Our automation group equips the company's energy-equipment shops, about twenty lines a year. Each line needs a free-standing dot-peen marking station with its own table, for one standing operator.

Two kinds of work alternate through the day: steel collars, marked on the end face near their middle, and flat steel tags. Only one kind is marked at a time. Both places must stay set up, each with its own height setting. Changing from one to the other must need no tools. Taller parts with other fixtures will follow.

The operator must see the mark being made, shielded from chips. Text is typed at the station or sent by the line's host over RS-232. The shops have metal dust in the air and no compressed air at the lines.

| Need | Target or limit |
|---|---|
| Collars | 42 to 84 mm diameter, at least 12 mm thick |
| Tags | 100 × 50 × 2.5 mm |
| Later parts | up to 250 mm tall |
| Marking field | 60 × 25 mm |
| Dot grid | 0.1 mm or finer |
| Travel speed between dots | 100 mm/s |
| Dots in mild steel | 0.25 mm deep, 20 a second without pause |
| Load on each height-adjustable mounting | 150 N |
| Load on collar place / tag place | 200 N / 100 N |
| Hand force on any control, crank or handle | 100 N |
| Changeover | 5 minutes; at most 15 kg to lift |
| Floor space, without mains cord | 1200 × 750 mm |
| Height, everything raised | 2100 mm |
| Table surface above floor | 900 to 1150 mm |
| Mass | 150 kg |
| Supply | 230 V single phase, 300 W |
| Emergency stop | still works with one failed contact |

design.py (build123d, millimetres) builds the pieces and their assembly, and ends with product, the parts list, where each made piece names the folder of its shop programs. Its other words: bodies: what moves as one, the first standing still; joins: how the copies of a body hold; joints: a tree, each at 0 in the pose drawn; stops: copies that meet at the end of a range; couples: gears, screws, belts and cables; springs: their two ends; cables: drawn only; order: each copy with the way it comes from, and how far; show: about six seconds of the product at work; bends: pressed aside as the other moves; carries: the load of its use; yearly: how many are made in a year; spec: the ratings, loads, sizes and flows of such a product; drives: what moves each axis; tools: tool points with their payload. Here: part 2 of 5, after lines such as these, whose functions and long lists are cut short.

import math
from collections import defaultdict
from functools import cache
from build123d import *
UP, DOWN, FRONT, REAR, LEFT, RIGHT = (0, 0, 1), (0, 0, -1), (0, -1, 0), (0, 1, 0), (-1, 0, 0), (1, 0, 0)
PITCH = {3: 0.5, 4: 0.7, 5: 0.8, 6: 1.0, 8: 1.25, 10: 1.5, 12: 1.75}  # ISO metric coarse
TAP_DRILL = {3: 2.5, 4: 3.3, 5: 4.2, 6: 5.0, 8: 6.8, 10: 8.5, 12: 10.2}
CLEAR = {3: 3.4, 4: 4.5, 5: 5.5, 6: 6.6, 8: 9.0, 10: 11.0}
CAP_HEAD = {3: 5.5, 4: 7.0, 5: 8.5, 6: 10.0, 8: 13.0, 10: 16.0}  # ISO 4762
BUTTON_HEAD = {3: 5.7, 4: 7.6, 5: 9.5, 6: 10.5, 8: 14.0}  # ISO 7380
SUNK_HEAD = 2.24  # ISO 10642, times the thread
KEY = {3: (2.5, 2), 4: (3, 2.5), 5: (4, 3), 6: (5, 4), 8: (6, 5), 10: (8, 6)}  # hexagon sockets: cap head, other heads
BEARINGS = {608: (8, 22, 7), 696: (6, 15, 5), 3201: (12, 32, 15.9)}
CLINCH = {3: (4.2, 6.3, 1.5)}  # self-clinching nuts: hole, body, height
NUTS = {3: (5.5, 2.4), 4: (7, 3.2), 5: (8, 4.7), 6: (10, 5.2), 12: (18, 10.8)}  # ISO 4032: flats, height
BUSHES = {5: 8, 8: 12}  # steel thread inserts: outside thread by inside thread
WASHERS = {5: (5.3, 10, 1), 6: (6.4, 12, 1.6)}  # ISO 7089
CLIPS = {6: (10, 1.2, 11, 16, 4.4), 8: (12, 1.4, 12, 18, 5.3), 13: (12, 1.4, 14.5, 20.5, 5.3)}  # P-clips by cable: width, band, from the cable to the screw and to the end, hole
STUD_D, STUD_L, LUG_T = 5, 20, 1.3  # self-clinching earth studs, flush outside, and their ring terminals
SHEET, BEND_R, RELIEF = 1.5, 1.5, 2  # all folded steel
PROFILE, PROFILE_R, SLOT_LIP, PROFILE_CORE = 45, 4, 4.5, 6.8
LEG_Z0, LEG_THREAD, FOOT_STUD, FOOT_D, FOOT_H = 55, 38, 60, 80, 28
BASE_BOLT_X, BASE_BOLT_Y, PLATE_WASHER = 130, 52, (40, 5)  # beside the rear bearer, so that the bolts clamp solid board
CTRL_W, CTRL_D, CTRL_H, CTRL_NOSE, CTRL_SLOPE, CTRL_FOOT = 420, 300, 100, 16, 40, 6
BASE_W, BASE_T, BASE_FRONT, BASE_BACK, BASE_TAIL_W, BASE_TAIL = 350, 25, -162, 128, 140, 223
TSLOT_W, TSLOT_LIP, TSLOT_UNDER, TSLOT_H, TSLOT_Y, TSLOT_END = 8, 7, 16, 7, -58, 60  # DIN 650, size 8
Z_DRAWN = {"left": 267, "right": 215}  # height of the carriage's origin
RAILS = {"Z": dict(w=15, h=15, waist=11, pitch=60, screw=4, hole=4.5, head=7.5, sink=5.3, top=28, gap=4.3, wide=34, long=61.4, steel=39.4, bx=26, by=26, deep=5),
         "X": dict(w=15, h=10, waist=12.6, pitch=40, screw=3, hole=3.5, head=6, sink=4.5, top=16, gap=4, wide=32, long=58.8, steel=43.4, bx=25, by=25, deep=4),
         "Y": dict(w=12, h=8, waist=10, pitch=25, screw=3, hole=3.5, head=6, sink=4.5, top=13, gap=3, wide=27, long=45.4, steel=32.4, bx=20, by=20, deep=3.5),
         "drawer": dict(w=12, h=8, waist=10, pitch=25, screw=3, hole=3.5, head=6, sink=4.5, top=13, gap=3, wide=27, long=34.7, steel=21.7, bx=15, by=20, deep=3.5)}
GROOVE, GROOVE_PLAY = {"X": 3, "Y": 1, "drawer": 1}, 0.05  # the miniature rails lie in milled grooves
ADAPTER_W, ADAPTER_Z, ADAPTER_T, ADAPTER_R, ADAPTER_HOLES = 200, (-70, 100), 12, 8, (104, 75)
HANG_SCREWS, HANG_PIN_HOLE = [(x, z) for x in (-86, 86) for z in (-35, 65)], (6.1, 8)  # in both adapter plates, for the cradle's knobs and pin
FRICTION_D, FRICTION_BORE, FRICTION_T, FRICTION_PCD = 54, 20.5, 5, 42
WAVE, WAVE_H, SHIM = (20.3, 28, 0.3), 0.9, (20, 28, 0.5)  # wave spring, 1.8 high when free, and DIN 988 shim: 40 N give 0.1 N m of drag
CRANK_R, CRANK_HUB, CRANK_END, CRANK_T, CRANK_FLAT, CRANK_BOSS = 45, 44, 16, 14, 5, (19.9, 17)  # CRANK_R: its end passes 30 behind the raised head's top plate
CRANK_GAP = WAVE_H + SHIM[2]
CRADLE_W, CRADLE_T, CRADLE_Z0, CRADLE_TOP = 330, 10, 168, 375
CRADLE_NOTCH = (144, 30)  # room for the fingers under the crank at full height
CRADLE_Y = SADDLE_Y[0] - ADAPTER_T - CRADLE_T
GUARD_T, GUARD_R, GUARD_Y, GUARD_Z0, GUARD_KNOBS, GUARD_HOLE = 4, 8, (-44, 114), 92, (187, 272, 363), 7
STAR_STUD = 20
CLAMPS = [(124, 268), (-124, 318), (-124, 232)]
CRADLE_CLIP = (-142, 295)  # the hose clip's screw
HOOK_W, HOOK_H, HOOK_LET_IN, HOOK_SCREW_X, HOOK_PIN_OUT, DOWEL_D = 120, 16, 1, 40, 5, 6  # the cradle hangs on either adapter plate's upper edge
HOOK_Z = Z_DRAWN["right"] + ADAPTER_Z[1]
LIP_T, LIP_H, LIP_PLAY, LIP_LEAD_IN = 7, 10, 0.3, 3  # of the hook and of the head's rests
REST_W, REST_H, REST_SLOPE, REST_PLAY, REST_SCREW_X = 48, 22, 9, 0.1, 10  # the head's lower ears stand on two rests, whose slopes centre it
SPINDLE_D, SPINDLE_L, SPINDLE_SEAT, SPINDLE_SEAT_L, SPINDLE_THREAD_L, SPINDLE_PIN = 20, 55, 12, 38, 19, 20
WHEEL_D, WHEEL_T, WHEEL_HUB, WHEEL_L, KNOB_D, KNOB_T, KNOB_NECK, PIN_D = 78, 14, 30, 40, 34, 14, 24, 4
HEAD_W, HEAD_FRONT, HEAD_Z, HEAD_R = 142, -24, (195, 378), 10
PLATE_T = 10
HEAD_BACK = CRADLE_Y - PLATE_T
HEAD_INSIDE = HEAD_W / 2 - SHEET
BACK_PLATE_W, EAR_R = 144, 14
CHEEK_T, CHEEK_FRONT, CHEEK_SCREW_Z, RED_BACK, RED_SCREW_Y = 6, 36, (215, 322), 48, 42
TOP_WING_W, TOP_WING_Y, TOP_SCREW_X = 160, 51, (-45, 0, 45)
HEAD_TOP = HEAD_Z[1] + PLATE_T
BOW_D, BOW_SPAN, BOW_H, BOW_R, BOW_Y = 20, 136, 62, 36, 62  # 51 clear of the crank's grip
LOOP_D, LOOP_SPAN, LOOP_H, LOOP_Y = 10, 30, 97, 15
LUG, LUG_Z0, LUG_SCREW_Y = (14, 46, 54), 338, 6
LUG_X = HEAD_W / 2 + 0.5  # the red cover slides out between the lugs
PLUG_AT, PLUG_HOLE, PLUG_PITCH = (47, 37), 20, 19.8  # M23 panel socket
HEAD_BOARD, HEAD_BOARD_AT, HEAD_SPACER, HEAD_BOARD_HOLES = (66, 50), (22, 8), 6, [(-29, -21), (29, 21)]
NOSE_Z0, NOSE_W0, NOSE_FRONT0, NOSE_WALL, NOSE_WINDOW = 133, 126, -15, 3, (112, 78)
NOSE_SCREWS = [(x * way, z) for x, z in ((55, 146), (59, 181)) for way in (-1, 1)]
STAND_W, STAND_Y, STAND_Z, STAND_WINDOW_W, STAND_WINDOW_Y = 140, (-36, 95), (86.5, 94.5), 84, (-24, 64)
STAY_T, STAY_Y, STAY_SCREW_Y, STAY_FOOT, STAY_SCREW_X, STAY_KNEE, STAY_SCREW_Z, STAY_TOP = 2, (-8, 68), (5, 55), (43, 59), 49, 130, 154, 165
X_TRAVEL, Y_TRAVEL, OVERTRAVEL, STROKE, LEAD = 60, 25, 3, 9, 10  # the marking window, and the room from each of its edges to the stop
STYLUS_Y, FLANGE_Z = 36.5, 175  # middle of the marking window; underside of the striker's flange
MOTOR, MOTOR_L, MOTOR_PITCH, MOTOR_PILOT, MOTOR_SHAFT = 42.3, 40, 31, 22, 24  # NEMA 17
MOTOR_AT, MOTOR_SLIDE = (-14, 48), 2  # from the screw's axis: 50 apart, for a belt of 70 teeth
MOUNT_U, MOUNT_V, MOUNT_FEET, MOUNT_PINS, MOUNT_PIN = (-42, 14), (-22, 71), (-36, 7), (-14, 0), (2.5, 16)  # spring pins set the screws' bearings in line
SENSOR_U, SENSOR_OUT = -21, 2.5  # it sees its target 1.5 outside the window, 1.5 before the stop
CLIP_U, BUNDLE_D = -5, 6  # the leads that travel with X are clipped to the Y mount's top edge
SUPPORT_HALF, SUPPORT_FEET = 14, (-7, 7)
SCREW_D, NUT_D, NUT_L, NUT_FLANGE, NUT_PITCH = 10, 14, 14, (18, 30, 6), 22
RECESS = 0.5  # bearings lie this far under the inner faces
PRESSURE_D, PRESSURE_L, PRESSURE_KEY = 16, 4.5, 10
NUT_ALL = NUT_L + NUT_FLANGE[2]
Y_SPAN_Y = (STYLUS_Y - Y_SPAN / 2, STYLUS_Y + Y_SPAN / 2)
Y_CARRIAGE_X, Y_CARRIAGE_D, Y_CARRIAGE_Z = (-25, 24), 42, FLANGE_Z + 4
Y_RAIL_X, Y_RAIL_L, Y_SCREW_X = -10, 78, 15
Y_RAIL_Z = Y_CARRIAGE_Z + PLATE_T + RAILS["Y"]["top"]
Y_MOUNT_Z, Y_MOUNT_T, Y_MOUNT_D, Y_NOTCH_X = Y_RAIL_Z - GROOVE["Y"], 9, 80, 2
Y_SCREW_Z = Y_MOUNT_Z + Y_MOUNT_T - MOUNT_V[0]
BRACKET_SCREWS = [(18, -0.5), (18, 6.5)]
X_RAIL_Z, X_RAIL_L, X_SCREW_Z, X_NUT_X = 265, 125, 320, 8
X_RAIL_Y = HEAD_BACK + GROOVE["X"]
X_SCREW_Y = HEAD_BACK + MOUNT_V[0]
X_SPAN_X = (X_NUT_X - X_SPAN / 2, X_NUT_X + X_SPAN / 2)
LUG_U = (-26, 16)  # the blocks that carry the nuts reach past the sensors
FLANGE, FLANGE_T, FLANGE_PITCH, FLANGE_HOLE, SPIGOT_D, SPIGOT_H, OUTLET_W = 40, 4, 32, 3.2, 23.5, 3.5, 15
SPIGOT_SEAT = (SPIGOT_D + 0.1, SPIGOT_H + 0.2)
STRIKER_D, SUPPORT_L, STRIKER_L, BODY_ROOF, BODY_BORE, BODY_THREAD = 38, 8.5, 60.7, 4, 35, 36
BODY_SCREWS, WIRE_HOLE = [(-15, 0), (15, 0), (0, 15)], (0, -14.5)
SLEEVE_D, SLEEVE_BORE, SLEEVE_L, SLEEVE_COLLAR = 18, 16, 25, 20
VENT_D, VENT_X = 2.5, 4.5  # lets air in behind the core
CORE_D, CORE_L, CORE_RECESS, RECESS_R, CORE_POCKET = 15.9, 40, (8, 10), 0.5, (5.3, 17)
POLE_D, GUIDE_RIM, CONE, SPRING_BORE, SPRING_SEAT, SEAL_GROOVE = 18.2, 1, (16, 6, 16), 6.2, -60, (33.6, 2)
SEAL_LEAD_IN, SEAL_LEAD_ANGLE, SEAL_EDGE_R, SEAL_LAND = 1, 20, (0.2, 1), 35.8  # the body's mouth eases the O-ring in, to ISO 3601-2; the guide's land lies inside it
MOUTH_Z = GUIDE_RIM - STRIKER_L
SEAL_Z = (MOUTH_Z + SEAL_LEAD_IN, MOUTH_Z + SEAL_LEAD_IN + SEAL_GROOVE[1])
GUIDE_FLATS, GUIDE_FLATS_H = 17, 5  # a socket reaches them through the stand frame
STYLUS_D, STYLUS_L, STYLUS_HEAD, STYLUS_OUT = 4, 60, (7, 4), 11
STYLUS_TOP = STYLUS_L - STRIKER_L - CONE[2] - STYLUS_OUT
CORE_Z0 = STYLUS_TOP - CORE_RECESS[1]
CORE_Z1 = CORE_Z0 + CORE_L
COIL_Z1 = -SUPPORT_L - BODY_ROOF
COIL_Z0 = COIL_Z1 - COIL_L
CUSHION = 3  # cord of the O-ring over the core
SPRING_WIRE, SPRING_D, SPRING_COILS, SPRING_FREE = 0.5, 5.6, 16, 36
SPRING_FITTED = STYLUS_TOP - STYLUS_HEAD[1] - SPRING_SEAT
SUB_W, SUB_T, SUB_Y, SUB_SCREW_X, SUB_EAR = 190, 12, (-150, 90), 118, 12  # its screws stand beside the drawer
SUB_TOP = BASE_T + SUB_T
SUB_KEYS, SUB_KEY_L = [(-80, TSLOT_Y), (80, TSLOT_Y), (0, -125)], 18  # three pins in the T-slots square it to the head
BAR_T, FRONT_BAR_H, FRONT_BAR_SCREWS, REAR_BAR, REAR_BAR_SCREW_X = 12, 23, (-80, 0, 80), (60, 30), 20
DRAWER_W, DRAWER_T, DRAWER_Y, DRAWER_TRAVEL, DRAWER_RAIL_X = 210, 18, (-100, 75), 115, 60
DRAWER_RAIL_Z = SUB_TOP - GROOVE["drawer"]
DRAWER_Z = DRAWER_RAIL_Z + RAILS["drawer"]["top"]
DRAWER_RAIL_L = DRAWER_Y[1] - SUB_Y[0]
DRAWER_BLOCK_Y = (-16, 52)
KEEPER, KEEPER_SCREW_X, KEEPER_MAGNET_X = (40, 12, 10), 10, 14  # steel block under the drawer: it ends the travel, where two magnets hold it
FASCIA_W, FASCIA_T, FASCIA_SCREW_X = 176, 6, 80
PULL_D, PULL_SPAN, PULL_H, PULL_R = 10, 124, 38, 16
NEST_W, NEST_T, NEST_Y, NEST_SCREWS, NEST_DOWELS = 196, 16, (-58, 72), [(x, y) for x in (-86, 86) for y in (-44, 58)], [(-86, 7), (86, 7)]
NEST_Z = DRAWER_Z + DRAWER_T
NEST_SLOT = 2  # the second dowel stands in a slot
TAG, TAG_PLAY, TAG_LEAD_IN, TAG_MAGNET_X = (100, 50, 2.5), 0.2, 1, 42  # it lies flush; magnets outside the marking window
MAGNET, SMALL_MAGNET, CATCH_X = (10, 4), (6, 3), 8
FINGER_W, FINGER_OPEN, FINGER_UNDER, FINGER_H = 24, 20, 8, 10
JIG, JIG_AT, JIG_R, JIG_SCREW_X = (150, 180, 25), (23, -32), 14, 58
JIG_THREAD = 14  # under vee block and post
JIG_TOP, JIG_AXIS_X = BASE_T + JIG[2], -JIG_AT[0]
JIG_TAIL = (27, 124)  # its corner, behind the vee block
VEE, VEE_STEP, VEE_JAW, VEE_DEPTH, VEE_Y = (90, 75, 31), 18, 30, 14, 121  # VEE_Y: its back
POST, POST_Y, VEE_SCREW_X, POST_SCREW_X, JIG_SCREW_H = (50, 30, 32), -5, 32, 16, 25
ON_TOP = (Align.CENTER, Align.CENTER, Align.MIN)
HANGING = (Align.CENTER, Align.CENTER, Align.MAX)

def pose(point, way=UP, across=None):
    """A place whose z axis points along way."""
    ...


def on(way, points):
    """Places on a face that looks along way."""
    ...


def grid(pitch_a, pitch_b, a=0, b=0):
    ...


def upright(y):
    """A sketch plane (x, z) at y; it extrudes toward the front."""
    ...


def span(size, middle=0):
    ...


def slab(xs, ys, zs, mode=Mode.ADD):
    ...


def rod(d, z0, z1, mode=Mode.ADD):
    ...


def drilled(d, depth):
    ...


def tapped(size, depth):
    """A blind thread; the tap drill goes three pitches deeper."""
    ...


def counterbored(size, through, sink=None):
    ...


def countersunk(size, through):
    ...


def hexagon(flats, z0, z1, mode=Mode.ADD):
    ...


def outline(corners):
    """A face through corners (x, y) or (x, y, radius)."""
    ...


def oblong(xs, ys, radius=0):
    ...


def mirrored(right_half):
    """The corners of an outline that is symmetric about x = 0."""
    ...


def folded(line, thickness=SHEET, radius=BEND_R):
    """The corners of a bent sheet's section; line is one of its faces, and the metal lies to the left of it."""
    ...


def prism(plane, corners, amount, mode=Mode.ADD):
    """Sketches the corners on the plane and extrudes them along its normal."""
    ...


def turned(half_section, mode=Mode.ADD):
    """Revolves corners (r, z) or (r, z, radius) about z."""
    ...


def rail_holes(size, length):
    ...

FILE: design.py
def make_crank():
    with BuildPart() as crank:
        with BuildSketch():
            Circle(CRANK_HUB / 2)
            with Locations((CRANK_R, 0)):
                Circle(CRANK_END / 2)
            lean = math.asin((CRANK_HUB - CRANK_END) / 2 / CRANK_R)
            flank = [(x + d / 2 * math.sin(lean), d / 2 * math.cos(lean)) for x, d in ((0, CRANK_HUB), (CRANK_R, CRANK_END))]
            add(outline(flank + [(x, -y) for x, y in reversed(flank)]))
        extrude(amount=CRANK_T)
        rod(CRANK_BOSS[0], 2 - FRICTION_T - CRANK_GAP, 0)  # centres the wave spring
        rod(CRANK_BOSS[1], -FRICTION_T - CRANK_GAP, 0)  # bears on the bearing's inner ring
        rod(BEARINGS[3201][0], -FRICTION_T - CRANK_GAP, CRANK_T, Mode.SUBTRACT)
        with Locations((CRANK_R, 0, CRANK_T)):
            drilled(6, CRANK_T)  # M6
        with on(LEFT, [(-CRANK_HUB / 2, 0, CRANK_T / 2)]):
            drilled(6, CRANK_HUB / 2)  # M6
    return crank.part


# ================================================================ cradle, guard and clamps
CRADLE_BACK = CRADLE_Y + CRADLE_T
CRADLE_BUSHES = {8: CLAMPS, 5: [(x, Z_DRAWN["right"] + z) for x, z in HANG_SCREWS]}
HOOK_SCREWS = [(x, HOOK_Z + HOOK_H / 2) for x in (-HOOK_SCREW_X, HOOK_SCREW_X)]
RESTS = [(side * (BACK_PLATE_W / 2 + REST_PLAY + REST_W / 2), min(z for x, z in CLAMPS if x * side > 0) - EAR_R) for side in (-1, 1)]
REST_SCREWS = [(x + u, z - REST_H / 2) for x, z in RESTS for u in (-REST_SCREW_X, REST_SCREW_X)]


def make_cradle():
    x, notch, floor = CRADLE_W / 2, CRADLE_NOTCH[0] / 2, CRADLE_TOP - CRADLE_NOTCH[1]
    with BuildPart() as cradle:
        prism(upright(CRADLE_Y), mirrored([(x, CRADLE_Z0, 4), (x, CRADLE_TOP, 4), (notch, CRADLE_TOP, 4), (notch, floor, 12)]), -CRADLE_T)
        prism(upright(CRADLE_BACK), oblong(span(HOOK_W + 12), (HOOK_Z - GROOVE_PLAY, HOOK_Z + HOOK_H), 5.2), HOOK_LET_IN, Mode.SUBTRACT)
        with on(FRONT, [(x, CRADLE_Y, z) for x, z in HOOK_SCREWS]):
            counterbored(6, CRADLE_T)
        for size, points in CRADLE_BUSHES.items():
            with on(FRONT, [(x, CRADLE_Y, z) for x, z in points]):
                drilled(BUSHES[size], CRADLE_T)  # tapped for the insert
        with on(FRONT, [(x, CRADLE_Y, z) for x, z in [CRADLE_CLIP, *REST_SCREWS]]):
            drilled(5, CRADLE_T)  # M5
        for way in (LEFT, RIGHT):
            with on(way, [(way[0] * CRADLE_W / 2, CRADLE_Y + CRADLE_T / 2, z) for z in GUARD_KNOBS]):
                tapped(5, STAR_STUD - GUARD_T + 1)
    return cradle.part


def make_cradle_hook(lead_in=LIP_LEAD_IN):
    """The origin is in the face that lies on the adapter plate, at the cradle's back; its pin sets the cradle sideways."""
    lip = ADAPTER_T + LIP_PLAY
    with BuildPart() as hook:
        prism(Plane.YZ.offset(-HOOK_W / 2), [(-HOOK_LET_IN, 0), (lip, 0), (lip, -LIP_H), (lip + LIP_T, -LIP_H), (lip + LIP_T, HOOK_H), (-HOOK_LET_IN, HOOK_H)], HOOK_W)
        if lead_in:
            chamfer(hook.edges().filter_by(Axis.X).group_by(Axis.Z)[0].sort_by(Axis.Y)[0], lead_in)
        with on(DOWN, [(0, ADAPTER_T / 2, 0)]):
            drilled(DOWEL_D - 0.02, HOOK_H)
        with on(FRONT, [(x, -HOOK_LET_IN, z - HOOK_Z) for x, z in HOOK_SCREWS]):
            drilled(6, HOOK_LET_IN + lip + LIP_T)  # M6
    return hook.part


def make_head_rest(lead_in=LIP_LEAD_IN):
    """The origin is in the middle of the ledge, on the cradle's face; the lip keeps the head from tipping off."""
    x, lip = REST_W / 2, PLATE_T + LIP_PLAY
    with BuildPart() as rest:
        prism(upright(0), mirrored([(x, -REST_H, 2), (x, -REST_SLOPE), (x - REST_SLOPE, 0)]), lip + LIP_T)
        prism(upright(-lip), mirrored([(x - REST_SLOPE, 0), (x - REST_SLOPE - LIP_H, LIP_H)]), LIP_T)
        if lead_in:
            chamfer(rest.edges().filter_by(Axis.X).group_by(Axis.Z)[-1].sort_by(Axis.Y)[-1], lead_in)
        with on(FRONT, [(u, -lip - LIP_T, -REST_H / 2) for u in (-REST_SCREW_X, REST_SCREW_X)]):
            counterbored(5, lip + LIP_T)
    return rest.part


def make_guard():
    x = CRADLE_W / 2 + GUARD_T
    with BuildPart() as guard:
        line = [(-x, GUARD_Y[1]), (-x, GUARD_Y[0]), (x, GUARD_Y[0]), (x, GUARD_Y[1])]
        prism(Plane.XY.offset(GUARD_Z0), folded(line, GUARD_T, GUARD_R), CRADLE_TOP - GUARD_Z0)
        with on(RIGHT, [(x, CRADLE_Y + CRADLE_T / 2, z) for z in GUARD_KNOBS]):
            drilled(GUARD_HOLE, 2 * x)
    return guard.part


def spindle_section():
    """From the thread's tip to the front end; the shoulder that clamps lies on z = 0."""
    end, seat = SPINDLE_L + SPINDLE_SEAT_L, SPINDLE_SEAT / 2 - 0.02
    return [(3.2, -SPINDLE_THREAD_L), (4, 0.8 - SPINDLE_THREAD_L), (4, 0), (SPINDLE_D / 2, 0), (SPINDLE_D / 2, SPINDLE_L), (seat, SPINDLE_L), (seat, end - 0.8), (seat - 0.8, end)]


def make_clamp_spindle():
    with BuildPart() as spindle:
        turned([(0, -SPINDLE_THREAD_L), *spindle_section(), (0, SPINDLE_L + SPINDLE_SEAT_L)])
        with on(RIGHT, [(SPINDLE_D / 2, 0, SPINDLE_L + SPINDLE_PIN)]):
            drilled(PIN_D - 0.02, SPINDLE_D)
    return spindle.part


WHEEL_SECTION = [(WHEEL_D / 2, 0, 3), (WHEEL_D / 2, WHEEL_T, 6), (WHEEL_HUB / 2, WHEEL_T, 1.5), (WHEEL_HUB / 2, WHEEL_L, 4)]
KNOB_SECTION = [(KNOB_NECK / 2, 0, 1), (KNOB_NECK / 2, WHEEL_L - KNOB_T, 1), (KNOB_D / 2, WHEEL_L - KNOB_T, 2), (KNOB_D / 2, WHEEL_L, 4)]


def clamp_grip(section):
    with BuildPart() as grip:
        turned([(SPINDLE_SEAT / 2, 0), *section, (SPINDLE_SEAT / 2, WHEEL_L)])
        with on(RIGHT, [(WHEEL_HUB / 2, 0, SPINDLE_PIN)]):
            drilled(PIN_D - 0.02, WHEEL_HUB)
    return grip.part


def make_clamp_wheel():
    return clamp_grip(WHEEL_SECTION)


def make_clamp_knob():
    return clamp_grip(KNOB_SECTION)


# ================================================================ head: case
CHEEK_X = HEAD_INSIDE - CHEEK_T / 2
CHEEK_SCREWS = [(x, z) for x in (-CHEEK_X, CHEEK_X) for z in CHEEK_SCREW_Z]
X_FEET = [(X_SPAN_X[0] - PLATE_T / 2, X_SCREW_Z - u) for u in MOUNT_FEET] + [(X_SPAN_X[1] + PLATE_T / 2, X_SCREW_Z - u) for u in SUPPORT_FEET]
X_PINS = [(X_SPAN_X[0] - PLATE_T / 2, X_SCREW_Z - u) for u in MOUNT_PINS] + [(X_SPAN_X[1] + PLATE_T / 2, X_SCREW_Z)]
HEAD_BOARD_SCREWS = [(HEAD_BOARD_AT[0] + x, HEAD_BOARD_AT[1] - y) for x, y in HEAD_BOARD_HOLES]  # the board hangs face down
LUG_SCREW_Z = HEAD_Z[1] + PLATE_T / 2
INSERT_D, INSERT_L = 5, 8


def make_back_plate():
    def side(way):
        x, ears = way * BACK_PLATE_W / 2, []
        for tip, z in sorted((clamp for clamp in CLAMPS if clamp[0] * way > 0), key=lambda clamp: way * clamp[1]):
            low, high = z - way * EAR_R, z + way * EAR_R
            ears += [(x, low, 8), (tip + way * EAR_R, low, EAR_R), (tip + way * EAR_R, high, EAR_R), (x, high, 8)]
        return [(x, NOSE_Z0, 8), *ears, (x, HEAD_Z[1])] if way > 0 else [(x, HEAD_Z[1]), *ears, (x, NOSE_Z0, 8)]

    with BuildPart() as plate:
        prism(upright(CRADLE_Y), side(1) + side(-1), PLATE_T)
        for size, points in ((4, X_FEET + NOSE_SCREWS), (3, CHEEK_SCREWS)):
            with on(REAR, [(x, CRADLE_Y, z) for x, z in points]):
                counterbored(size, PLATE_T)
        with on(REAR, [(x, CRADLE_Y, z) for x, z in CLAMPS]):
            drilled(CLEAR[8], PLATE_T)
        with on(REAR, [(x, CRADLE_Y, z) for x, z in X_PINS]):
            drilled(MOUNT_PIN[0], PLATE_T)
        prism(upright(X_RAIL_Y), oblong(span(X_RAIL_L + 11), span(RAILS["X"]["w"] + GROOVE_PLAY, X_RAIL_Z), 5.2), GROOVE["X"], Mode.SUBTRACT)
        with on(REAR, [(x, CRADLE_Y, X_RAIL_Z) for x in rail_holes("X", X_RAIL_L)]):
            drilled(3, PLATE_T)  # M3
        with on(UP, [(x, HEAD_BACK + PLATE_T / 2, HEAD_Z[1]) for x in TOP_SCREW_X]):
            tapped(5, 13)
    return plate.part


def make_head_cheek():
    """Symmetric about its middle plane, so that it serves both sides."""
    with BuildPart() as cheek:
        slab(span(CHEEK_T), (CHEEK_FRONT, HEAD_BACK), HEAD_Z)
        with on(REAR, [(0, HEAD_BACK, z) for z in CHEEK_SCREW_Z]):
            tapped(3, 10)
        with on(RIGHT, [(CHEEK_T / 2, RED_SCREW_Y, z) for z in CHEEK_SCREW_Z]):
            drilled(3, CHEEK_T)  # M3
    return cheek.part


def make_top_plate():
    x, wing = LUG_X, TOP_WING_W / 2
    with BuildPart() as plate:
        prism(Plane.XY.offset(HEAD_Z[1]), mirrored([(x, HEAD_FRONT, HEAD_R + SHEET), (x, TOP_WING_Y - 9, 8), (wing, TOP_WING_Y, 8), (wing, CRADLE_Y, 4)]), PLATE_T)
        with Locations(*[(u, HEAD_BACK + PLATE_T / 2, HEAD_TOP) for u in TOP_SCREW_X]):
            drilled(CLEAR[5], PLATE_T)
        with Locations((*PLUG_AT, HEAD_TOP)):
            drilled(PLUG_HOLE, PLATE_T)
            with Locations(*grid(PLUG_PITCH, PLUG_PITCH)):
                drilled(3, PLATE_T)  # M3
        with on(DOWN, [(u, BOW_Y, HEAD_Z[1]) for u in span(BOW_SPAN)]):
            counterbored(6, PLATE_T)
        with on(DOWN, [(u, y, HEAD_Z[1]) for u, y in HEAD_BOARD_SCREWS]):
            tapped(3, 6)
        for way in (LEFT, RIGHT):
            with on(way, [(way[0] * x, y, LUG_SCREW_Z) for y in span(2 * LUG_SCREW_Y, LOOP_Y)]):
                tapped(4, 9)
    return plate.part


def make_red_cover():
    x = HEAD_W / 2
    with BuildPart() as cover:
        prism(Plane.XY.offset(HEAD_Z[0]), folded([(-x, RED_BACK), (-x, HEAD_FRONT), (x, HEAD_FRONT), (x, RED_BACK)], SHEET, HEAD_R), HEAD_Z[1] - HEAD_Z[0] - 0.2)
        with on(RIGHT, [(x, RED_SCREW_Y, z) for z in CHEEK_SCREW_Z]):
            drilled(CLEAR[3], HEAD_W)
    return cover.part


def make_nose():
    def section(z, half, front, inset):
        radius = HEAD_R - inset
        return Plane.XY.offset(z) * outline(mirrored([(half - inset, front + inset, radius), (half - inset, HEAD_BACK - inset, 1)]))

    top = HEAD_Z[0] - 0.3
    with BuildPart() as nose:
        loft([section(NOSE_Z0, NOSE_W0 / 2, NOSE_FRONT0, 0), section(top, HEAD_INSIDE, HEAD_FRONT + SHEET, 0)])
        loft([section(NOSE_Z0 + NOSE_WALL, NOSE_W0 / 2, NOSE_FRONT0, NOSE_WALL), section(top, HEAD_INSIDE, HEAD_FRONT + SHEET, NOSE_WALL)], mode=Mode.SUBTRACT)
        prism(Plane.XY.offset(NOSE_Z0), oblong(span(NOSE_WINDOW[0]), span(NOSE_WINDOW[1], STYLUS_Y), 16), NOSE_WALL, Mode.SUBTRACT)
        with on(FRONT, [(x, HEAD_BACK, z) for x, z in NOSE_SCREWS]):
            Cylinder(6.5, INSERT_L + 3, align=ON_TOP)
        with on(REAR, [(x, HEAD_BACK, z) for x, z in NOSE_SCREWS]):
            drilled(INSERT_D, INSERT_L + 1.5)
        for way in (LEFT, RIGHT):  # pads for the stays
            slab((way[0] * (HEAD_INSIDE - INSERT_L - 3.5), way[0] * HEAD_INSIDE), STAY_Y, (2 * STAY_SCREW_Z - STAY_TOP, STAY_TOP))
            with on(way, [(way[0] * HEAD_INSIDE, y, STAY_SCREW_Z) for y in STAY_SCREW_Y]):
                drilled(INSERT_D, INSERT_L + 1.5)
    return nose.part


def make_stand_frame():
    with BuildPart() as frame:
        prism(Plane.XY.offset(STAND_Z[0]), oblong(span(STAND_W), STAND_Y, 14), STAND_Z[1] - STAND_Z[0])
        prism(Plane.XY.offset(STAND_Z[0]), oblong(span(STAND_WINDOW_W), STAND_WINDOW_Y, 10), STAND_Z[1] - STAND_Z[0], Mode.SUBTRACT)
        with Locations(*[(x, y, STAND_Z[1]) for x in (-STAY_SCREW_X, STAY_SCREW_X) for y in STAY_SCREW_Y]):
            drilled(4, STAND_Z[1] - STAND_Z[0])  # M4
    return frame.part


def make_stay():
    """The right one; its window leaves two slanting struts."""
    x, z = HEAD_INSIDE + STAY_T, STAND_Z[1]
    slant = Plane(origin=(STAY_FOOT[1], 0, z), x_dir=REAR, z_dir=(STAY_KNEE - z, 0, STAY_FOOT[1] - x))
    with BuildPart() as stay:
        prism(upright(STAY_Y[1]), folded([(STAY_FOOT[0], z), (STAY_FOOT[1], z), (x, STAY_KNEE), (x, STAY_TOP)], STAY_T, STAY_T), STAY_Y[1] - STAY_Y[0])
        prism(slant, oblong((STAY_Y[0] + 14, STAY_Y[1] - 14), (9, 30), 4), -STAY_T, Mode.SUBTRACT)
        with Locations(*[(STAY_SCREW_X, y, z + STAY_T) for y in STAY_SCREW_Y]):
            drilled(CLEAR[4], STAY_T)
        with on(RIGHT, [(x, y, STAY_SCREW_Z) for y in STAY_SCREW_Y]):
            drilled(CLEAR[4], STAY_T)
    return stay.part


def make_handle_lug():
    """The right one, with its inner face on x = 0 and its middle on y = 0."""
    with BuildPart() as lug:
        prism(Plane.YZ, oblong(span(LUG[1]), (LUG_Z0, LUG_Z0 + LUG[2]), 2), LUG[0])
        with on(RIGHT, [(LUG[0], y, LUG_SCREW_Z) for y in (-LUG_SCREW_Y, LUG_SCREW_Y)]):
            counterbored(4, LUG[0])
        with on(DOWN, [(LUG[0] / 2, y, LUG_Z0) for y in span(LOOP_SPAN)]):
            counterbored(5, LUG[2], LUG[2] - 20)
    return lug.part


HANDLES = {"bow": (BOW_D, BOW_SPAN, BOW_H, BOW_R, 6), "loop": (LOOP_D, LOOP_SPAN, LOOP_H, LOOP_SPAN / 2, 5), "pull": (PULL_D, PULL_SPAN, PULL_H, PULL_R, 5)}
HANDLE_THREAD = 13


def bent_handle(d, width, height, radius, thread):
    """Round bar bent to a U that stands on z = 0, with tapped ends."""
    path = outline([(-width / 2, 0), (-width / 2, height, radius), (width / 2, height, radius), (width / 2, 0)]).edges().sort_by(Axis.Y)[1:]
    with BuildPart() as handle:
        with BuildSketch():
            with Locations((-width / 2, 0)):
                Circle(d / 2)
        sweep(path=Plane.XZ * Wire(path))
        with on(DOWN, [(x, 0, 0) for x in span(width)]):
            drilled(thread, HANDLE_THREAD)
            drilled(TAP_DRILL[thread], HANDLE_THREAD + 2 * PITCH[thread])
    return handle.part


def make_bow_handle():
    return bent_handle(*HANDLES["bow"])


def make_loop_handle():
    return bent_handle(*HANDLES["loop"])


def make_drawer_pull():
    return bent_handle(*HANDLES["pull"])


Y_FEET = [(Y_SCREW_X + u, y) for u in MOUNT_FEET for y in (Y_SPAN_Y[0] - PLATE_T / 2, Y_SPAN_Y[1] + PLATE_T / 2)]
Y_PINS = [(Y_SCREW_X + u, y) for u in MOUNT_PINS for y in (Y_SPAN_Y[0] - PLATE_T / 2, Y_SPAN_Y[1] + PLATE_T / 2)]
MOUNT_PIN_HOLE = (MOUNT_PIN[0], MOUNT_PIN[1] / 2)
Y_BLOCK_SCREWS = grid(RAILS["Y"]["by"], RAILS["Y"]["bx"], Y_RAIL_X)
X_BLOCK_SCREWS = grid(RAILS["X"]["bx"], RAILS["X"]["by"], 0, X_RAIL_Z)
NUT_FACE = NUT_ALL / 2 - NUT_FLANGE[2]  # from the middle of nut and block to the face that the flange lies on


def floating_seat():
    """Seat of the 696 bearing, with the pressure screw's thread at its mouth."""
    drilled(BEARINGS[696][1], PLATE_T)
    drilled(PRESSURE_D, PRESSURE_L + 1.5)  # M16 x 1


def nut_seat(across):
    """Bore and threads for a lead nut, and the thread of the sensor's target."""
    drilled(NUT_D + 0.5, NUT_L)
    with Locations(*[(way * across[0] * NUT_PITCH / 2, way * across[1] * NUT_PITCH / 2) for way in (-1, 1)]):
        tapped(3, 9)
    with Locations((SENSOR_U, 0)):
        tapped(4, 8)


def make_motor_mount():
    """For both axes. The origin is on the screw's axis, on the inner face; the belt runs outside."""
    with BuildPart() as mount:
        prism(Plane.XY, [(MOUNT_U[0], MOUNT_V[0]), (MOUNT_U[1], MOUNT_V[0]), (MOUNT_U[1], MOUNT_V[1], 4), (MOUNT_U[0], MOUNT_V[1], 4)], PLATE_T)
        with BuildSketch():
            with Locations(MOTOR_AT):
                SlotCenterToCenter(MOTOR_SLIDE, MOTOR_PILOT + 0.5, rotation=90)
                with Locations(*grid(MOTOR_PITCH, MOTOR_PITCH)):
                    SlotCenterToCenter(MOTOR_SLIDE, CLEAR[3], rotation=90)
        extrude(amount=PLATE_T, mode=Mode.SUBTRACT)
        with on(DOWN, [(0, 0, 0)]):
            drilled(BEARINGS[608][1], BEARINGS[608][2] + RECESS)
            drilled(17, PLATE_T)
        with on(DOWN, [(SENSOR_U, 0, 0)]):
            drilled(5, PLATE_T)  # M5 x 0.5
        with on(FRONT, [(u, MOUNT_V[0], PLATE_T / 2) for u in MOUNT_FEET]):
            tapped(4, 9)
        with on(FRONT, [(u, MOUNT_V[0], PLATE_T / 2) for u in MOUNT_PINS]):
            drilled(*MOUNT_PIN_HOLE)
        with on(REAR, [(CLIP_U, MOUNT_V[1], PLATE_T / 2)]):
            tapped(4, 7)
    return mount.part


def make_screw_support():
    with BuildPart() as support:
        prism(Plane.XY, [(-SUPPORT_HALF, MOUNT_V[0]), (SUPPORT_HALF, MOUNT_V[0]), (SUPPORT_HALF, SUPPORT_HALF, 6), (-SUPPORT_HALF, SUPPORT_HALF, 6)], PLATE_T)
        with Locations((0, 0, PLATE_T)):
            floating_seat()
        with on(FRONT, [(u, MOUNT_V[0], PLATE_T / 2) for u in SUPPORT_FEET]):
            tapped(4, 8)
        with on(FRONT, [(0, MOUNT_V[0], PLATE_T / 2)]):
            drilled(*MOUNT_PIN_HOLE)
    return support.part


def make_pressure_screw():
    with BuildPart() as screw:
        rod(PRESSURE_D, 0, PRESSURE_L)
        chamfer(screw.edges(), 0.6)
        hexagon(PRESSURE_KEY, 0, PRESSURE_L, Mode.SUBTRACT)
    return screw.part


def make_x_carriage():
    back, bottom = Y_SPAN_Y[1] + PLATE_T, Y_MOUNT_Z + Y_MOUNT_T
    lug_x, lug_z = (X_NUT_X - NUT_FACE, X_NUT_X + NUT_ALL / 2), (X_SCREW_Z - LUG_U[1], X_SCREW_Z - LUG_U[0])
    x0, x1 = (Y_SCREW_X + u for u in MOUNT_U)
    with BuildPart() as carriage:
        shoulder = lug_z[0] - 6
        prism(upright(back), [(x0, bottom), (x1, bottom), (x1, shoulder, 3), (lug_x[1], shoulder, 4), (lug_x[1], lug_z[1]), (lug_x[0], lug_z[1]), (lug_x[0], shoulder, 6), (x0, shoulder, 6)], PLATE_T)
        slab(lug_x, span(NUT_FLANGE[0], X_SCREW_Y), lug_z)
        with Locations(pose((lug_x[0], X_SCREW_Y, X_SCREW_Z), LEFT, DOWN)):
            nut_seat((1, 0))
        with on(REAR, [(Y_SCREW_X, back, Y_SCREW_Z)]):
            floating_seat()
        with on(FRONT, [(x, Y_SPAN_Y[1], z) for x, z in X_BLOCK_SCREWS]):
            counterbored(3, PLATE_T, PLATE_T - 5)
        with on(DOWN, [(Y_SCREW_X + u, back - PLATE_T / 2, bottom) for u in MOUNT_FEET]):
            tapped(4, 9)
        with on(DOWN, [(Y_SCREW_X + u, back - PLATE_T / 2, bottom) for u in MOUNT_PINS]):
            drilled(*MOUNT_PIN_HOLE)
    return carriage.part


def make_y_mount():
    (x0, x1), (y0, y1) = (Y_SCREW_X + u for u in MOUNT_U), span(Y_MOUNT_D, STYLUS_Y)
    with BuildPart() as mount:
        notch = [(x1, Y_SPAN_Y[0]), (Y_NOTCH_X, Y_SPAN_Y[0], 3.2), (Y_NOTCH_X, Y_SPAN_Y[1], 3.2), (x1, Y_SPAN_Y[1])]
        prism(Plane.XY.offset(Y_MOUNT_Z), [(x0, y0, 2), (x1, y0, 2), *notch, (x1, y1, 2), (x0, y1, 2)], Y_MOUNT_T)
        with on(DOWN, [(x, y, Y_MOUNT_Z) for x, y in Y_FEET]):
            counterbored(4, Y_MOUNT_T)
        with on(DOWN, [(x, y, Y_MOUNT_Z) for x, y in Y_PINS]):
            drilled(MOUNT_PIN[0], Y_MOUNT_T)
        slab(span(RAILS["Y"]["w"] + GROOVE_PLAY, Y_RAIL_X), (y0, y1), (Y_MOUNT_Z, Y_RAIL_Z), Mode.SUBTRACT)
        with on(DOWN, [(Y_RAIL_X, STYLUS_Y + y, Y_MOUNT_Z) for y in rail_holes("Y", Y_RAIL_L)]):
            drilled(3, Y_MOUNT_T)  # M3
    return mount.part


def make_y_carriage():
    """The origin is on the stylus, on the face that the striker's flange lies on."""
    with BuildPart() as carriage:
        prism(Plane.XY, oblong(Y_CARRIAGE_X, span(Y_CARRIAGE_D), 2), PLATE_T)
        with on(DOWN, [(0, 0, 0)]):
            drilled(*SPIGOT_SEAT)
        with on(DOWN, [(VENT_X, 0, 0)]):
            drilled(VENT_D, PLATE_T)
        with on(DOWN, [(x, y, 0) for x, y in Y_BLOCK_SCREWS]):
            counterbored(3, PLATE_T, PLATE_T - 3)
        with on(DOWN, [(x, y, 0) for x, y in BRACKET_SCREWS]):
            counterbored(3, PLATE_T)
        with on(DOWN, [(x, y, 0) for x, y in grid(FLANGE_PITCH, FLANGE_PITCH)]):
            drilled(3, PLATE_T)  # M3
    return carriage.part


def make_nut_bracket():
    """The origin is on the Y screw's axis, on the face that the nut's flange lies on."""
    half, foot, head = NUT_FLANGE[0] / 2, Y_CARRIAGE_Z + PLATE_T - Y_SCREW_Z, LUG_U[1]
    with BuildPart() as bracket:
        prism(Plane.XY, [(-half, foot), (half, foot), (half, head, 3), (-half, head, 3), (LUG_U[0], 5, 4), (LUG_U[0], -5, 4), (-half, -head, 6)], -NUT_L)
        nut_seat((0, 1))
        with on(FRONT, [(x - Y_SCREW_X, foot, -NUT_FACE - y) for x, y in BRACKET_SCREWS]):
            tapped(3, 8)
    return bracket.part


def make_striker_support():
    with BuildPart() as support:
        prism(Plane.XY, oblong(span(FLANGE), span(FLANGE), 1), FLANGE_T)
        rod(SPIGOT_D, FLANGE_T, FLANGE_T + SPIGOT_H)
        rod(STRIKER_D, -SUPPORT_L, 0)
        rod(SLEEVE_D + 0.1, -SUPPORT_L, CORE_Z1 + CUSHION, Mode.SUBTRACT)
        rod(SLEEVE_COLLAR + 0.2, -SUPPORT_L, CORE_Z1 + 0.1, Mode.SUBTRACT)
        with Locations((VENT_X, 0, FLANGE_T + SPIGOT_H)):
            drilled(VENT_D, SPIGOT_H)
        prism(Plane.XY.offset(-SUPPORT_L), oblong(span(OUTLET_W), (-FLANGE, -SPIGOT_D / 2 - 0.25), 3.2), SUPPORT_L + FLANGE_T, Mode.SUBTRACT)  # wire outlet
        with Locations(*[(x, y, FLANGE_T) for x, y in grid(FLANGE_PITCH, FLANGE_PITCH)]):
            drilled(FLANGE_HOLE, FLANGE_T)
        with Locations(*[(x, y, FLANGE_T) for x, y in BODY_SCREWS]):
            counterbored(3, FLANGE_T + SUPPORT_L, FLANGE_T)
    return support.part

def seal_lead_in():
    """From the mouth inward, with both edges rounded: it opens wider than the O-ring stands on the guide."""
    flare = SEAL_LEAD_IN * math.tan(math.radians(SEAL_LEAD_ANGLE))
    return [(BODY_THREAD / 2 + flare, MOUTH_Z, SEAL_EDGE_R[0]), (BODY_THREAD / 2, SEAL_Z[0], SEAL_EDGE_R[1])]


def make_striker_body():
    thread_end = COIL_Z0 + 1.5  # M36 x 1, plain at the mouth, where the O-ring lies
    with BuildPart() as body:
        turned([(0, -SUPPORT_L), (STRIKER_D / 2, -SUPPORT_L), (STRIKER_D / 2, MOUTH_Z), *seal_lead_in(), (BODY_THREAD / 2, thread_end), (0, thread_end)])
        rod(BODY_BORE, thread_end, COIL_Z1, Mode.SUBTRACT)
        turned([(0, COIL_Z1), (SLEEVE_D / 2, COIL_Z1), (SLEEVE_D / 2, -SUPPORT_L - 0.4), (SLEEVE_D / 2 + 0.4, -SUPPORT_L), (0, -SUPPORT_L)], Mode.SUBTRACT)
        with Locations(*[(x, y, -SUPPORT_L) for x, y in BODY_SCREWS]):
            drilled(3, BODY_ROOF)  # M3
        with Locations((*WIRE_HOLE, -SUPPORT_L)):
            drilled(3.5, BODY_ROOF)
    return body.part


def make_core_sleeve():
    """Pressed into the body; its collar is shut in between body and support."""
    with BuildPart() as sleeve:
        rod(SLEEVE_D + 0.04, CORE_Z1 - SLEEVE_L, CORE_Z1)
        chamfer(sleeve.edges().sort_by(Axis.Z)[0], 0.3)
        rod(SLEEVE_COLLAR, -SUPPORT_L, CORE_Z1)
        rod(SLEEVE_BORE, CORE_Z1 - SLEEVE_L, CORE_Z1, Mode.SUBTRACT)
    return sleeve.part


def core_recess():
    """The pin's head strikes its floor; the corner is rounded for the quench."""
    return [(CORE_RECESS[0] / 2, CORE_Z0), (CORE_RECESS[0] / 2, STYLUS_TOP, RECESS_R)]


def make_core():
    with BuildPart() as core:
        rod(CORE_D, CORE_Z0, CORE_Z1)
        chamfer(core.edges(), 0.3)
        turned([(0, CORE_Z0), *core_recess(), (0, STYLUS_TOP)], Mode.SUBTRACT)
        r, floor = CORE_POCKET[0] / 2, CORE_Z1 - CORE_POCKET[1]
        turned([(0, CORE_Z1), (r, CORE_Z1), (r, floor), (0, floor - r * math.tan(math.radians(20)))], Mode.SUBTRACT)  # ends in the drill's point
    return core.part


def guide_section():
    """From the nose up to the pole's face."""
    pole, collar = CORE_Z0 - STROKE, -STRIKER_L - GUIDE_FLATS_H
    waist, corners = (CONE[0] - (CONE[0] - CONE[1]) * GUIDE_FLATS_H / CONE[2]) / 2, GUIDE_FLATS / 2 + 1
    return [(CONE[1] / 2, -STRIKER_L - CONE[2]), (waist, collar), (corners, collar), (corners, -STRIKER_L), (STRIKER_D / 2, -STRIKER_L), (STRIKER_D / 2, MOUTH_Z),
            (SEAL_LAND / 2, MOUTH_Z), (SEAL_LAND / 2, SEAL_Z[0]), (SEAL_GROOVE[0] / 2, SEAL_Z[0]), (SEAL_GROOVE[0] / 2, SEAL_Z[1]), (BODY_THREAD / 2, SEAL_Z[1]),
            (BODY_THREAD / 2, COIL_Z0 - 0.6), (BODY_THREAD / 2 - 0.6, COIL_Z0), (POLE_D / 2, COIL_Z0), (POLE_D / 2, pole - 0.4), (POLE_D / 2 - 0.4, pole)]


def make_guide():
    section = guide_section()
    with BuildPart() as guide:
        turned([(0, section[0][1]), *section, (0, section[-1][1])])
        with BuildSketch(Plane.XY.offset(-STRIKER_L)):
            Circle(STRIKER_D / 2)
            RegularPolygon(GUIDE_FLATS / 2, 6, major_radius=False, mode=Mode.SUBTRACT)
        extrude(amount=-GUIDE_FLATS_H, mode=Mode.SUBTRACT)
        rod(STYLUS_D + 0.03, section[0][1], SPRING_SEAT, Mode.SUBTRACT)
        rod(SPRING_BORE, SPRING_SEAT, section[-1][1], Mode.SUBTRACT)
    return guide.part


def make_return_spring():
    with BuildPart() as spring:
        rod(SPRING_D, 0, SPRING_FITTED)
        rod(SPRING_D - 2 * SPRING_WIRE, 0, SPRING_FITTED, Mode.SUBTRACT)
    return spring.part


# ================================================================ fixtures
DRAWER_RAIL_Y = SUB_Y[0] + DRAWER_RAIL_L / 2
DRAWER_BLOCKS = [(x, y) for x in (-DRAWER_RAIL_X, DRAWER_RAIL_X) for y in DRAWER_BLOCK_Y]
DRAWER_BLOCK_SCREWS = [point for x, y in DRAWER_BLOCKS for point in grid(RAILS["drawer"]["by"], RAILS["drawer"]["bx"], x, y)]
REAR_BAR_SCREWS = [(x, DRAWER_Y[1] + BAR_T / 2) for x in (-REAR_BAR_SCREW_X, REAR_BAR_SCREW_X)]
DRAWER_MID = DRAWER_Z + DRAWER_T / 2
CATCHES = [(x, DRAWER_Y[1], DRAWER_MID) for x in (-CATCH_X, CATCH_X)]
KEEPER_AT = (0, SUB_Y[0] + DRAWER_TRAVEL + KEEPER[1] / 2, DRAWER_Z)
KEEPER_SCREWS = [(x, KEEPER_AT[1]) for x in (-KEEPER_SCREW_X, KEEPER_SCREW_X)]
OPEN_CATCHES = [(x, SUB_Y[0], DRAWER_Z - KEEPER[2] / 2 - 1) for x in (-KEEPER_MAGNET_X, KEEPER_MAGNET_X)]
NEST_TOP = NEST_Z + NEST_T
TAG_POCKET = oblong(span(TAG[0] + 2 * TAG_PLAY), span(TAG[1] + 2 * TAG_PLAY, STYLUS_Y), 5.2)
VEE_SCREWS = [(JIG_AXIS_X + x, VEE_Y - VEE_JAW / 2) for x in (-VEE_SCREW_X, VEE_SCREW_X)]
POST_SCREWS = [(JIG_AXIS_X + x, POST_Y) for x in (-POST_SCREW_X, POST_SCREW_X)]
JIG_SCREWS = [(x, TSLOT_Y - JIG_AT[1]) for x in (-JIG_SCREW_X, JIG_SCREW_X)]


def make_sub_plate():
    x, tip, (near, far) = SUB_W / 2, SUB_SCREW_X + SUB_EAR, span(2 * SUB_EAR, TSLOT_Y)
    with BuildPart() as plate:
        prism(Plane.XY.offset(BASE_T), mirrored([(x, SUB_Y[0], 2), (x, near, 6), (tip, near, 8), (tip, far, 8), (x, far, 6), (x, SUB_Y[1], 2)]), SUB_T)
        with Locations(*[(u, TSLOT_Y, SUB_TOP) for u in (-SUB_SCREW_X, SUB_SCREW_X)]):
            counterbored(6, SUB_T)
        with Locations(*[(u, y, SUB_TOP) for u, y in SUB_KEYS]):
            drilled(TSLOT_W - 0.02, SUB_T)
        for u in (-DRAWER_RAIL_X, DRAWER_RAIL_X):
            slab(span(RAILS["drawer"]["w"] + GROOVE_PLAY, u), SUB_Y, (DRAWER_RAIL_Z, SUB_TOP), Mode.SUBTRACT)
            with Locations(*[(u, DRAWER_RAIL_Y + y, DRAWER_RAIL_Z) for y in rail_holes("drawer", DRAWER_RAIL_L)]):
                tapped(3, 7)
        with Locations(*[(x, y, SUB_TOP) for x, y in REAR_BAR_SCREWS]):
            drilled(5, SUB_T)  # M5
        with on(FRONT, [(x, SUB_Y[0], BASE_T + SUB_T / 2) for x in FRONT_BAR_SCREWS]):
            tapped(5, 10)
    return plate.part


def make_front_bar():
    with BuildPart() as bar:
        prism(upright(SUB_Y[0]), oblong(span(SUB_W), (BASE_T, BASE_T + FRONT_BAR_H), 2), BAR_T)
        with on(REAR, [(x, SUB_Y[0], BASE_T + SUB_T / 2) for x in FRONT_BAR_SCREWS]):
            drilled(CLEAR[5], BAR_T)
        with on(REAR, OPEN_CATCHES):
            drilled(SMALL_MAGNET[0] + 0.1, SMALL_MAGNET[1] + 0.1)
    return bar.part


def make_keeper():
    with BuildPart() as keeper:
        prism(Plane.XY, oblong(span(KEEPER[0]), span(KEEPER[1]), 1), -KEEPER[2])
        with Locations(*[(x, 0) for x, y in KEEPER_SCREWS]):
            drilled(5, KEEPER[2])  # M5
    return keeper.part


def make_rear_bar():
    with BuildPart() as bar:
        prism(upright(DRAWER_Y[1]), oblong(span(REAR_BAR[0]), (SUB_TOP, SUB_TOP + REAR_BAR[1]), 2), -BAR_T)
        with Locations(*[(x, y, SUB_TOP + REAR_BAR[1]) for x, y in REAR_BAR_SCREWS]):
            counterbored(5, REAR_BAR[1], REAR_BAR[1] - 20)
        with on(FRONT, CATCHES):
            drilled(MAGNET[0] + 0.1, MAGNET[1])
    return bar.part


def make_drawer():
    with BuildPart() as drawer:
        prism(Plane.XY.offset(DRAWER_Z), oblong(span(DRAWER_W), DRAWER_Y, 12), DRAWER_T)
        with Locations(*[(x, y, NEST_Z) for x, y in DRAWER_BLOCK_SCREWS]):
            counterbored(3, DRAWER_T, DRAWER_T - 9)
        with Locations(*[(x, y, NEST_Z) for x, y in KEEPER_SCREWS]):
            counterbored(5, DRAWER_T, DRAWER_T - 8)
        with Locations(*[(x, y, NEST_Z) for x, y in NEST_SCREWS]):
            tapped(5, 12)
        with Locations(*[(x, y, NEST_Z) for x, y in NEST_DOWELS]):
            drilled(DOWEL_D - 0.02, DRAWER_T)
        with on(FRONT, [(x, DRAWER_Y[0], DRAWER_MID) for x in (-FASCIA_SCREW_X, FASCIA_SCREW_X)]):
            tapped(5, 12)
        with on(REAR, CATCHES):  # steel screw heads for the magnets
            tapped(6, 14)
            countersunk(6, 3)
    return drawer.part


def make_fascia():
    with BuildPart() as fascia:
        prism(upright(DRAWER_Y[0]), oblong(span(FASCIA_W), span(DRAWER_T, DRAWER_MID), 4), FASCIA_T)
        with on(REAR, [(x, DRAWER_Y[0], DRAWER_MID) for x in span(PULL_SPAN)]):
            countersunk(5, FASCIA_T)
        with on(REAR, [(x, DRAWER_Y[0], DRAWER_MID) for x in (-FASCIA_SCREW_X, FASCIA_SCREW_X)]):
            drilled(CLEAR[5], FASCIA_T)
    return fascia.part


def make_nest(lead_in=TAG_LEAD_IN):
    edge = STYLUS_Y - TAG[1] / 2
    with BuildPart() as nest:
        prism(Plane.XY.offset(NEST_Z), oblong(span(NEST_W), NEST_Y, 10), NEST_T)
        prism(Plane.XY.offset(NEST_TOP), TAG_POCKET, -TAG[2], Mode.SUBTRACT)
        if lead_in:
            chamfer(nest.faces().sort_by(Axis.Z)[-1].inner_wires()[0].edges(), lead_in)
        with Locations(*[(x, STYLUS_Y, NEST_TOP - TAG[2]) for x in (-TAG_MAGNET_X, TAG_MAGNET_X)]):
            drilled(SMALL_MAGNET[0] + 0.1, SMALL_MAGNET[1])
        prism(Plane.XY.offset(NEST_TOP), oblong(span(FINGER_W), (edge - FINGER_OPEN, edge + FINGER_UNDER), 5.2), -FINGER_H, Mode.SUBTRACT)  # a finger lifts the tag here, with 8 N
        with Locations(*[(x, y, NEST_TOP) for x, y in NEST_SCREWS]):
            counterbored(5, NEST_T)
        with Locations((*NEST_DOWELS[0], NEST_TOP)):
            drilled(DOWEL_D + 0.03, NEST_T)
        with BuildSketch(Plane.XY.offset(NEST_Z)):
            with Locations(NEST_DOWELS[1]):
                SlotCenterToCenter(NEST_SLOT, DOWEL_D + GROOVE_PLAY)
        extrude(amount=NEST_T, mode=Mode.SUBTRACT)
    return nest.part


def make_jig_plate():
    (x0, x1), (y0, y1) = span(JIG[0]), span(JIG[1])
    with BuildPart() as plate:
        prism(Plane.XY, [(x, y, JIG_R) for x, y in ((x0, y0), (x1, y0), (x1, y1), (JIG_TAIL[0], y1), JIG_TAIL, (x0, JIG_TAIL[1]))], JIG[2])
        with Locations(*[(x, y, JIG[2]) for x, y in JIG_SCREWS]):
            counterbored(6, JIG[2])
        with on(DOWN, [(x, y, 0) for x, y in VEE_SCREWS + POST_SCREWS]):
            counterbored(6, JIG[2])
    return plate.part


def make_vee_block():
    """The origin is under the middle of its back."""
    x, mouth = VEE[0] / 2, 1.7 * VEE_DEPTH
    with BuildPart() as vee:
        prism(Plane.XY, oblong(span(VEE[0]), (-VEE[1], 0), 4), VEE_STEP)
        prism(Plane.XY, [(-x, -VEE_JAW), (-mouth, -VEE_JAW, 2), (0, VEE_DEPTH - VEE_JAW, 7), (mouth, -VEE_JAW, 2), (x, -VEE_JAW), (x, 0, 4), (-x, 0, 4)], VEE[2])
        with on(DOWN, [(x - JIG_AXIS_X, y - VEE_Y, 0) for x, y in VEE_SCREWS]):
            tapped(6, JIG_THREAD)
    return vee.part


def make_screw_post():
    with BuildPart() as post:
        prism(Plane.XY, oblong(span(POST[0]), span(POST[1]), 4), POST[2])
        with on(DOWN, [(x, 0, 0) for x in (-POST_SCREW_X, POST_SCREW_X)]):
            tapped(6, JIG_THREAD)
        with on(FRONT, [(0, -POST[1] / 2, JIG_SCREW_H)]):
            drilled(8, POST[1])  # M8
    return post.part


# ================================================================ standard parts
def screw(standard, size, length):
    """The origin is the middle of the face that bears on the work, or of the top of a sunk or headless screw."""
    with BuildPart() as part:
        turned([(0, -length), (0.39 * size, -length), (size / 2, 0.11 * size - length), (size / 2, 0), (0, 0)])
        if standard == "ISO4762":
            top, key = size, KEY[size][0]
            turned([(0, 0), (CAP_HEAD[size] / 2, 0), (CAP_HEAD[size] / 2, 0.9 * top), (CAP_HEAD[size] / 2 - 0.1 * top, top), (0, top)])
        elif standard == "ISO7380":
            top, key = 0.55 * size, KEY[size][1]
            turned([(0, 0), (BUTTON_HEAD[size] / 2, 0), (BUTTON_HEAD[size] / 2, 0.42 * top, 0.2 * size), (0.4 * size, top), (0, top)])
        elif standard == "ISO4017":
            top, key = 0.7 * size, 0
            hexagon(NUTS[size][0], 0, top)
        elif standard == "ISO10642":
            top, key = 0, KEY[size][1]
            Cone(size / 2, SUNK_HEAD * size / 2, (SUNK_HEAD - 1) * size / 2, align=HANGING)
        else:
            top, key = 0, size / 2
        if key:
            hexagon(key, top - 0.45 * size, top, Mode.SUBTRACT)
    return part.part


def ring(bore, outside, height, z0=0):
    with BuildPart() as part:
        rod(outside, z0, z0 + height)
        rod(bore, z0, z0 + height, Mode.SUBTRACT)
    return part.part


def hex_nut(size, flats, height):
    with BuildPart() as nut:
        hexagon(flats, 0, height)
        rod(size, 0, height, Mode.SUBTRACT)
    return nut.part


def dowel(d, length):
    with BuildPart() as pin:
        rod(d, 0, length)
        chamfer(pin.edges(), 0.1 * d)
    return pin.part


def spring_pin(d, length):
    """ISO 8752, as it sits in its hole."""
    with BuildPart() as pin:
        rod(d, -length, 0)
        chamfer(pin.edges().filter_by(GeomType.CIRCLE), 0.1 * d)
        rod(0.6 * d, -length, 0, Mode.SUBTRACT)
        slab(span(0.12 * d), (-d, 0), (-length, 0), Mode.SUBTRACT)
    return pin.part


def make_wave_washer():
    bore, outside, thickness = WAVE
    rise, turns = (WAVE_H + 0.2 - thickness) / 2, [math.radians(angle) for angle in range(0, 360, 10)]
    rims = [Edge.make_spline([(d / 2 * math.cos(a), d / 2 * math.sin(a), rise * (1 + math.cos(3 * a))) for a in turns], periodic=True) for d in (bore, outside)]
    with BuildPart() as washer:
        extrude(Face.make_surface_from_curves(*rims), amount=thickness, dir=UP)
    return washer.part


def o_ring(bore, cord):
    with BuildPart() as seal:
        Torus((bore + cord) / 2, cord / 2)
    return seal.part


def bearing_ring(number, inner):
    bore, outside, width = BEARINGS[number]
    race = bore + 0.32 * (outside - bore)
    return ring(bore, race, width) if inner else ring(race + 0.6, outside, width)


def lock_nut(size):
    flats, height = NUTS[size]
    with BuildPart() as nut:
        hexagon(flats, 0, height)
        rod(0.94 * flats, height, height + 0.3 * size)
        rod(size, 0, 2 * height, Mode.SUBTRACT)
    return nut.part


def clinch_nut(size):
    hole, body, height = CLINCH[size]
    with BuildPart() as nut:
        rod(body, 0, height)
        rod(hole, -0.9, 0)
        rod(size, -0.9, height, Mode.SUBTRACT)
    return nut.part


def make_earth_stud():
    with BuildPart() as stud:
        rod(STUD_D, 0, STUD_L)
        chamfer(stud.edges().sort_by(Axis.Z)[-1], 0.6)
    return stud.part


def pillar(size, length, stud, deep):
    """A male-female hexagon standoff; its stud points down from z = 0."""
    flats, pitch = NUTS[size][0], PITCH[size]
    with BuildPart() as part:
        rod(1.18 * flats, 0, length)
        chamfer(part.edges().filter_by(GeomType.CIRCLE), 0.08 * flats)
        with BuildSketch():
            RegularPolygon(flats / 2, 6, major_radius=False, rotation=30)
        extrude(amount=length, mode=Mode.INTERSECT)
        rod(size, length - deep, length, Mode.SUBTRACT)
        rod(size - 1.3 * pitch, -1.5 * pitch, 0)  # undercut
        rod(size, -stud, -1.5 * pitch)
        chamfer(part.edges().group_by(Axis.Z)[0], 0.6 * pitch)
    return part.part


def clip_foot(d):
    """The thickness of both legs, under the screw's head."""
    return 2 * CLIPS[d][1] + 0.2


def p_clip(d):
    """The cable runs along y above x = 0; the screw is at +x."""
    width, band, reach, end, hole = CLIPS[d]
    loop, bend = (d + band) / 2, 1 + band / 2
    axis, upper = loop + band / 2, clip_foot(d) - band / 2
    fall = math.degrees(math.asin((axis - upper - bend) / (loop + bend)))
    knee = (loop + bend) * math.cos(math.radians(fall))
    with BuildPart() as clip:
        with BuildLine(Plane.XZ) as path:
            Line((end, band / 2), (0, band / 2))
            CenterArc((0, axis), loop, -90, -270 - fall)
            CenterArc((knee, upper + bend), bend, 180 - fall, 90 + fall)
            Line((knee, upper), (end, upper))
        with BuildSketch(Plane(origin=(end, 0, band / 2), x_dir=REAR, z_dir=LEFT)):
            Rectangle(width, band)
        sweep(path=path.line)
        with Locations((reach, 0)):
            rod(hole, 0, clip_foot(d), Mode.SUBTRACT)
        fillet(clip.edges().filter_by(Axis.Z).group_by(Axis.X)[-1], 0.4 * width)
    return clip.part


def make_hammer_nut():
    with BuildPart() as nut:
        prism(Plane.YZ.offset(-3.9), mirrored([(7, -5), (9.5, -2.5), (9.5, 0), (3.9, 0), (3.9, 2.2)]), 7.8)
        rod(6, -5, 2.2, Mode.SUBTRACT)
    return nut.part


def make_t_nut():
    """DIN 508, slot 8, M6; its shoulders lie on z = 0."""
    with BuildPart() as nut:
        prism(Plane.YZ.offset(-6.5), mirrored([(6.5, -6), (6.5, 0), (3.85, 0), (3.85, 4)]), 13)
        rod(6, -6, 4, Mode.SUBTRACT)
    return nut.part


def make_levelling_foot():
    with BuildPart() as foot:
        turned([(0, 0), (FOOT_D / 2, 0), (FOOT_D / 2, 6, 3), (13, FOOT_H - 9, 4), (0, FOOT_H - 9)])
        hexagon(17, FOOT_H - 9, FOOT_H)
        rod(12, FOOT_H, FOOT_H + FOOT_STUD)
    return foot.part


def make_plate_washer():
    side, thick = PLATE_WASHER
    with BuildPart() as washer:
        slab(span(side), span(side), (0, thick))
        rod(CLEAR[10], 0, thick, Mode.SUBTRACT)
    return washer.part


def make_end_cap():
    with BuildPart() as cap:
        prism(Plane.XY, oblong(span(PROFILE), span(PROFILE), PROFILE_R), 4)
        rod(PROFILE_CORE + 0.09, -10, 0)
    return cap.part


def make_rubber_foot():
    with BuildPart() as foot:
        Cone(8.4, 10, CTRL_FOOT, align=HANGING)
    return foot.part


def ring_terminal(size):
    with BuildPart() as lug:
        prism(Plane.XY, mirrored([(size, size, size - 0.5), (size, -size, 3), (2, -size - 3), (2, -18)]), LUG_T)
        rod(WASHERS[size][0], 0, LUG_T, Mode.SUBTRACT)
    return lug.part


def magnet(d, height):
    with BuildPart() as disc:
        rod(d, 0, height)
    return disc.part


def make_plain_bush():
    with BuildPart() as bush:
        turned([(5.03, -9), (6, -9), (6, 0), (9, 0), (9, 1), (5.03, 1)])
    return bush.part


def rail_corners(size, play=0):
    r = RAILS[size]
    w, waist, h = r["w"] / 2 + play, r["waist"] / 2 + play, r["h"]
    return mirrored([(w, -play), (w, 0.45 * h), (waist, 0.58 * h), (waist, 0.68 * h), (w, 0.8 * h), (w, h + play)])


def guide_rail(size, length):
    """The rail lies on z = 0 and runs along x."""
    r = RAILS[size]
    with BuildPart() as rail:
        prism(Plane.YZ.offset(-length / 2), rail_corners(size), length)
        with Locations(*[(x, 0, r["h"]) for x in rail_holes(size, length)]):
            CounterBoreHole(r["hole"] / 2, r["head"] / 2, r["sink"], r["h"])
    return rail.part
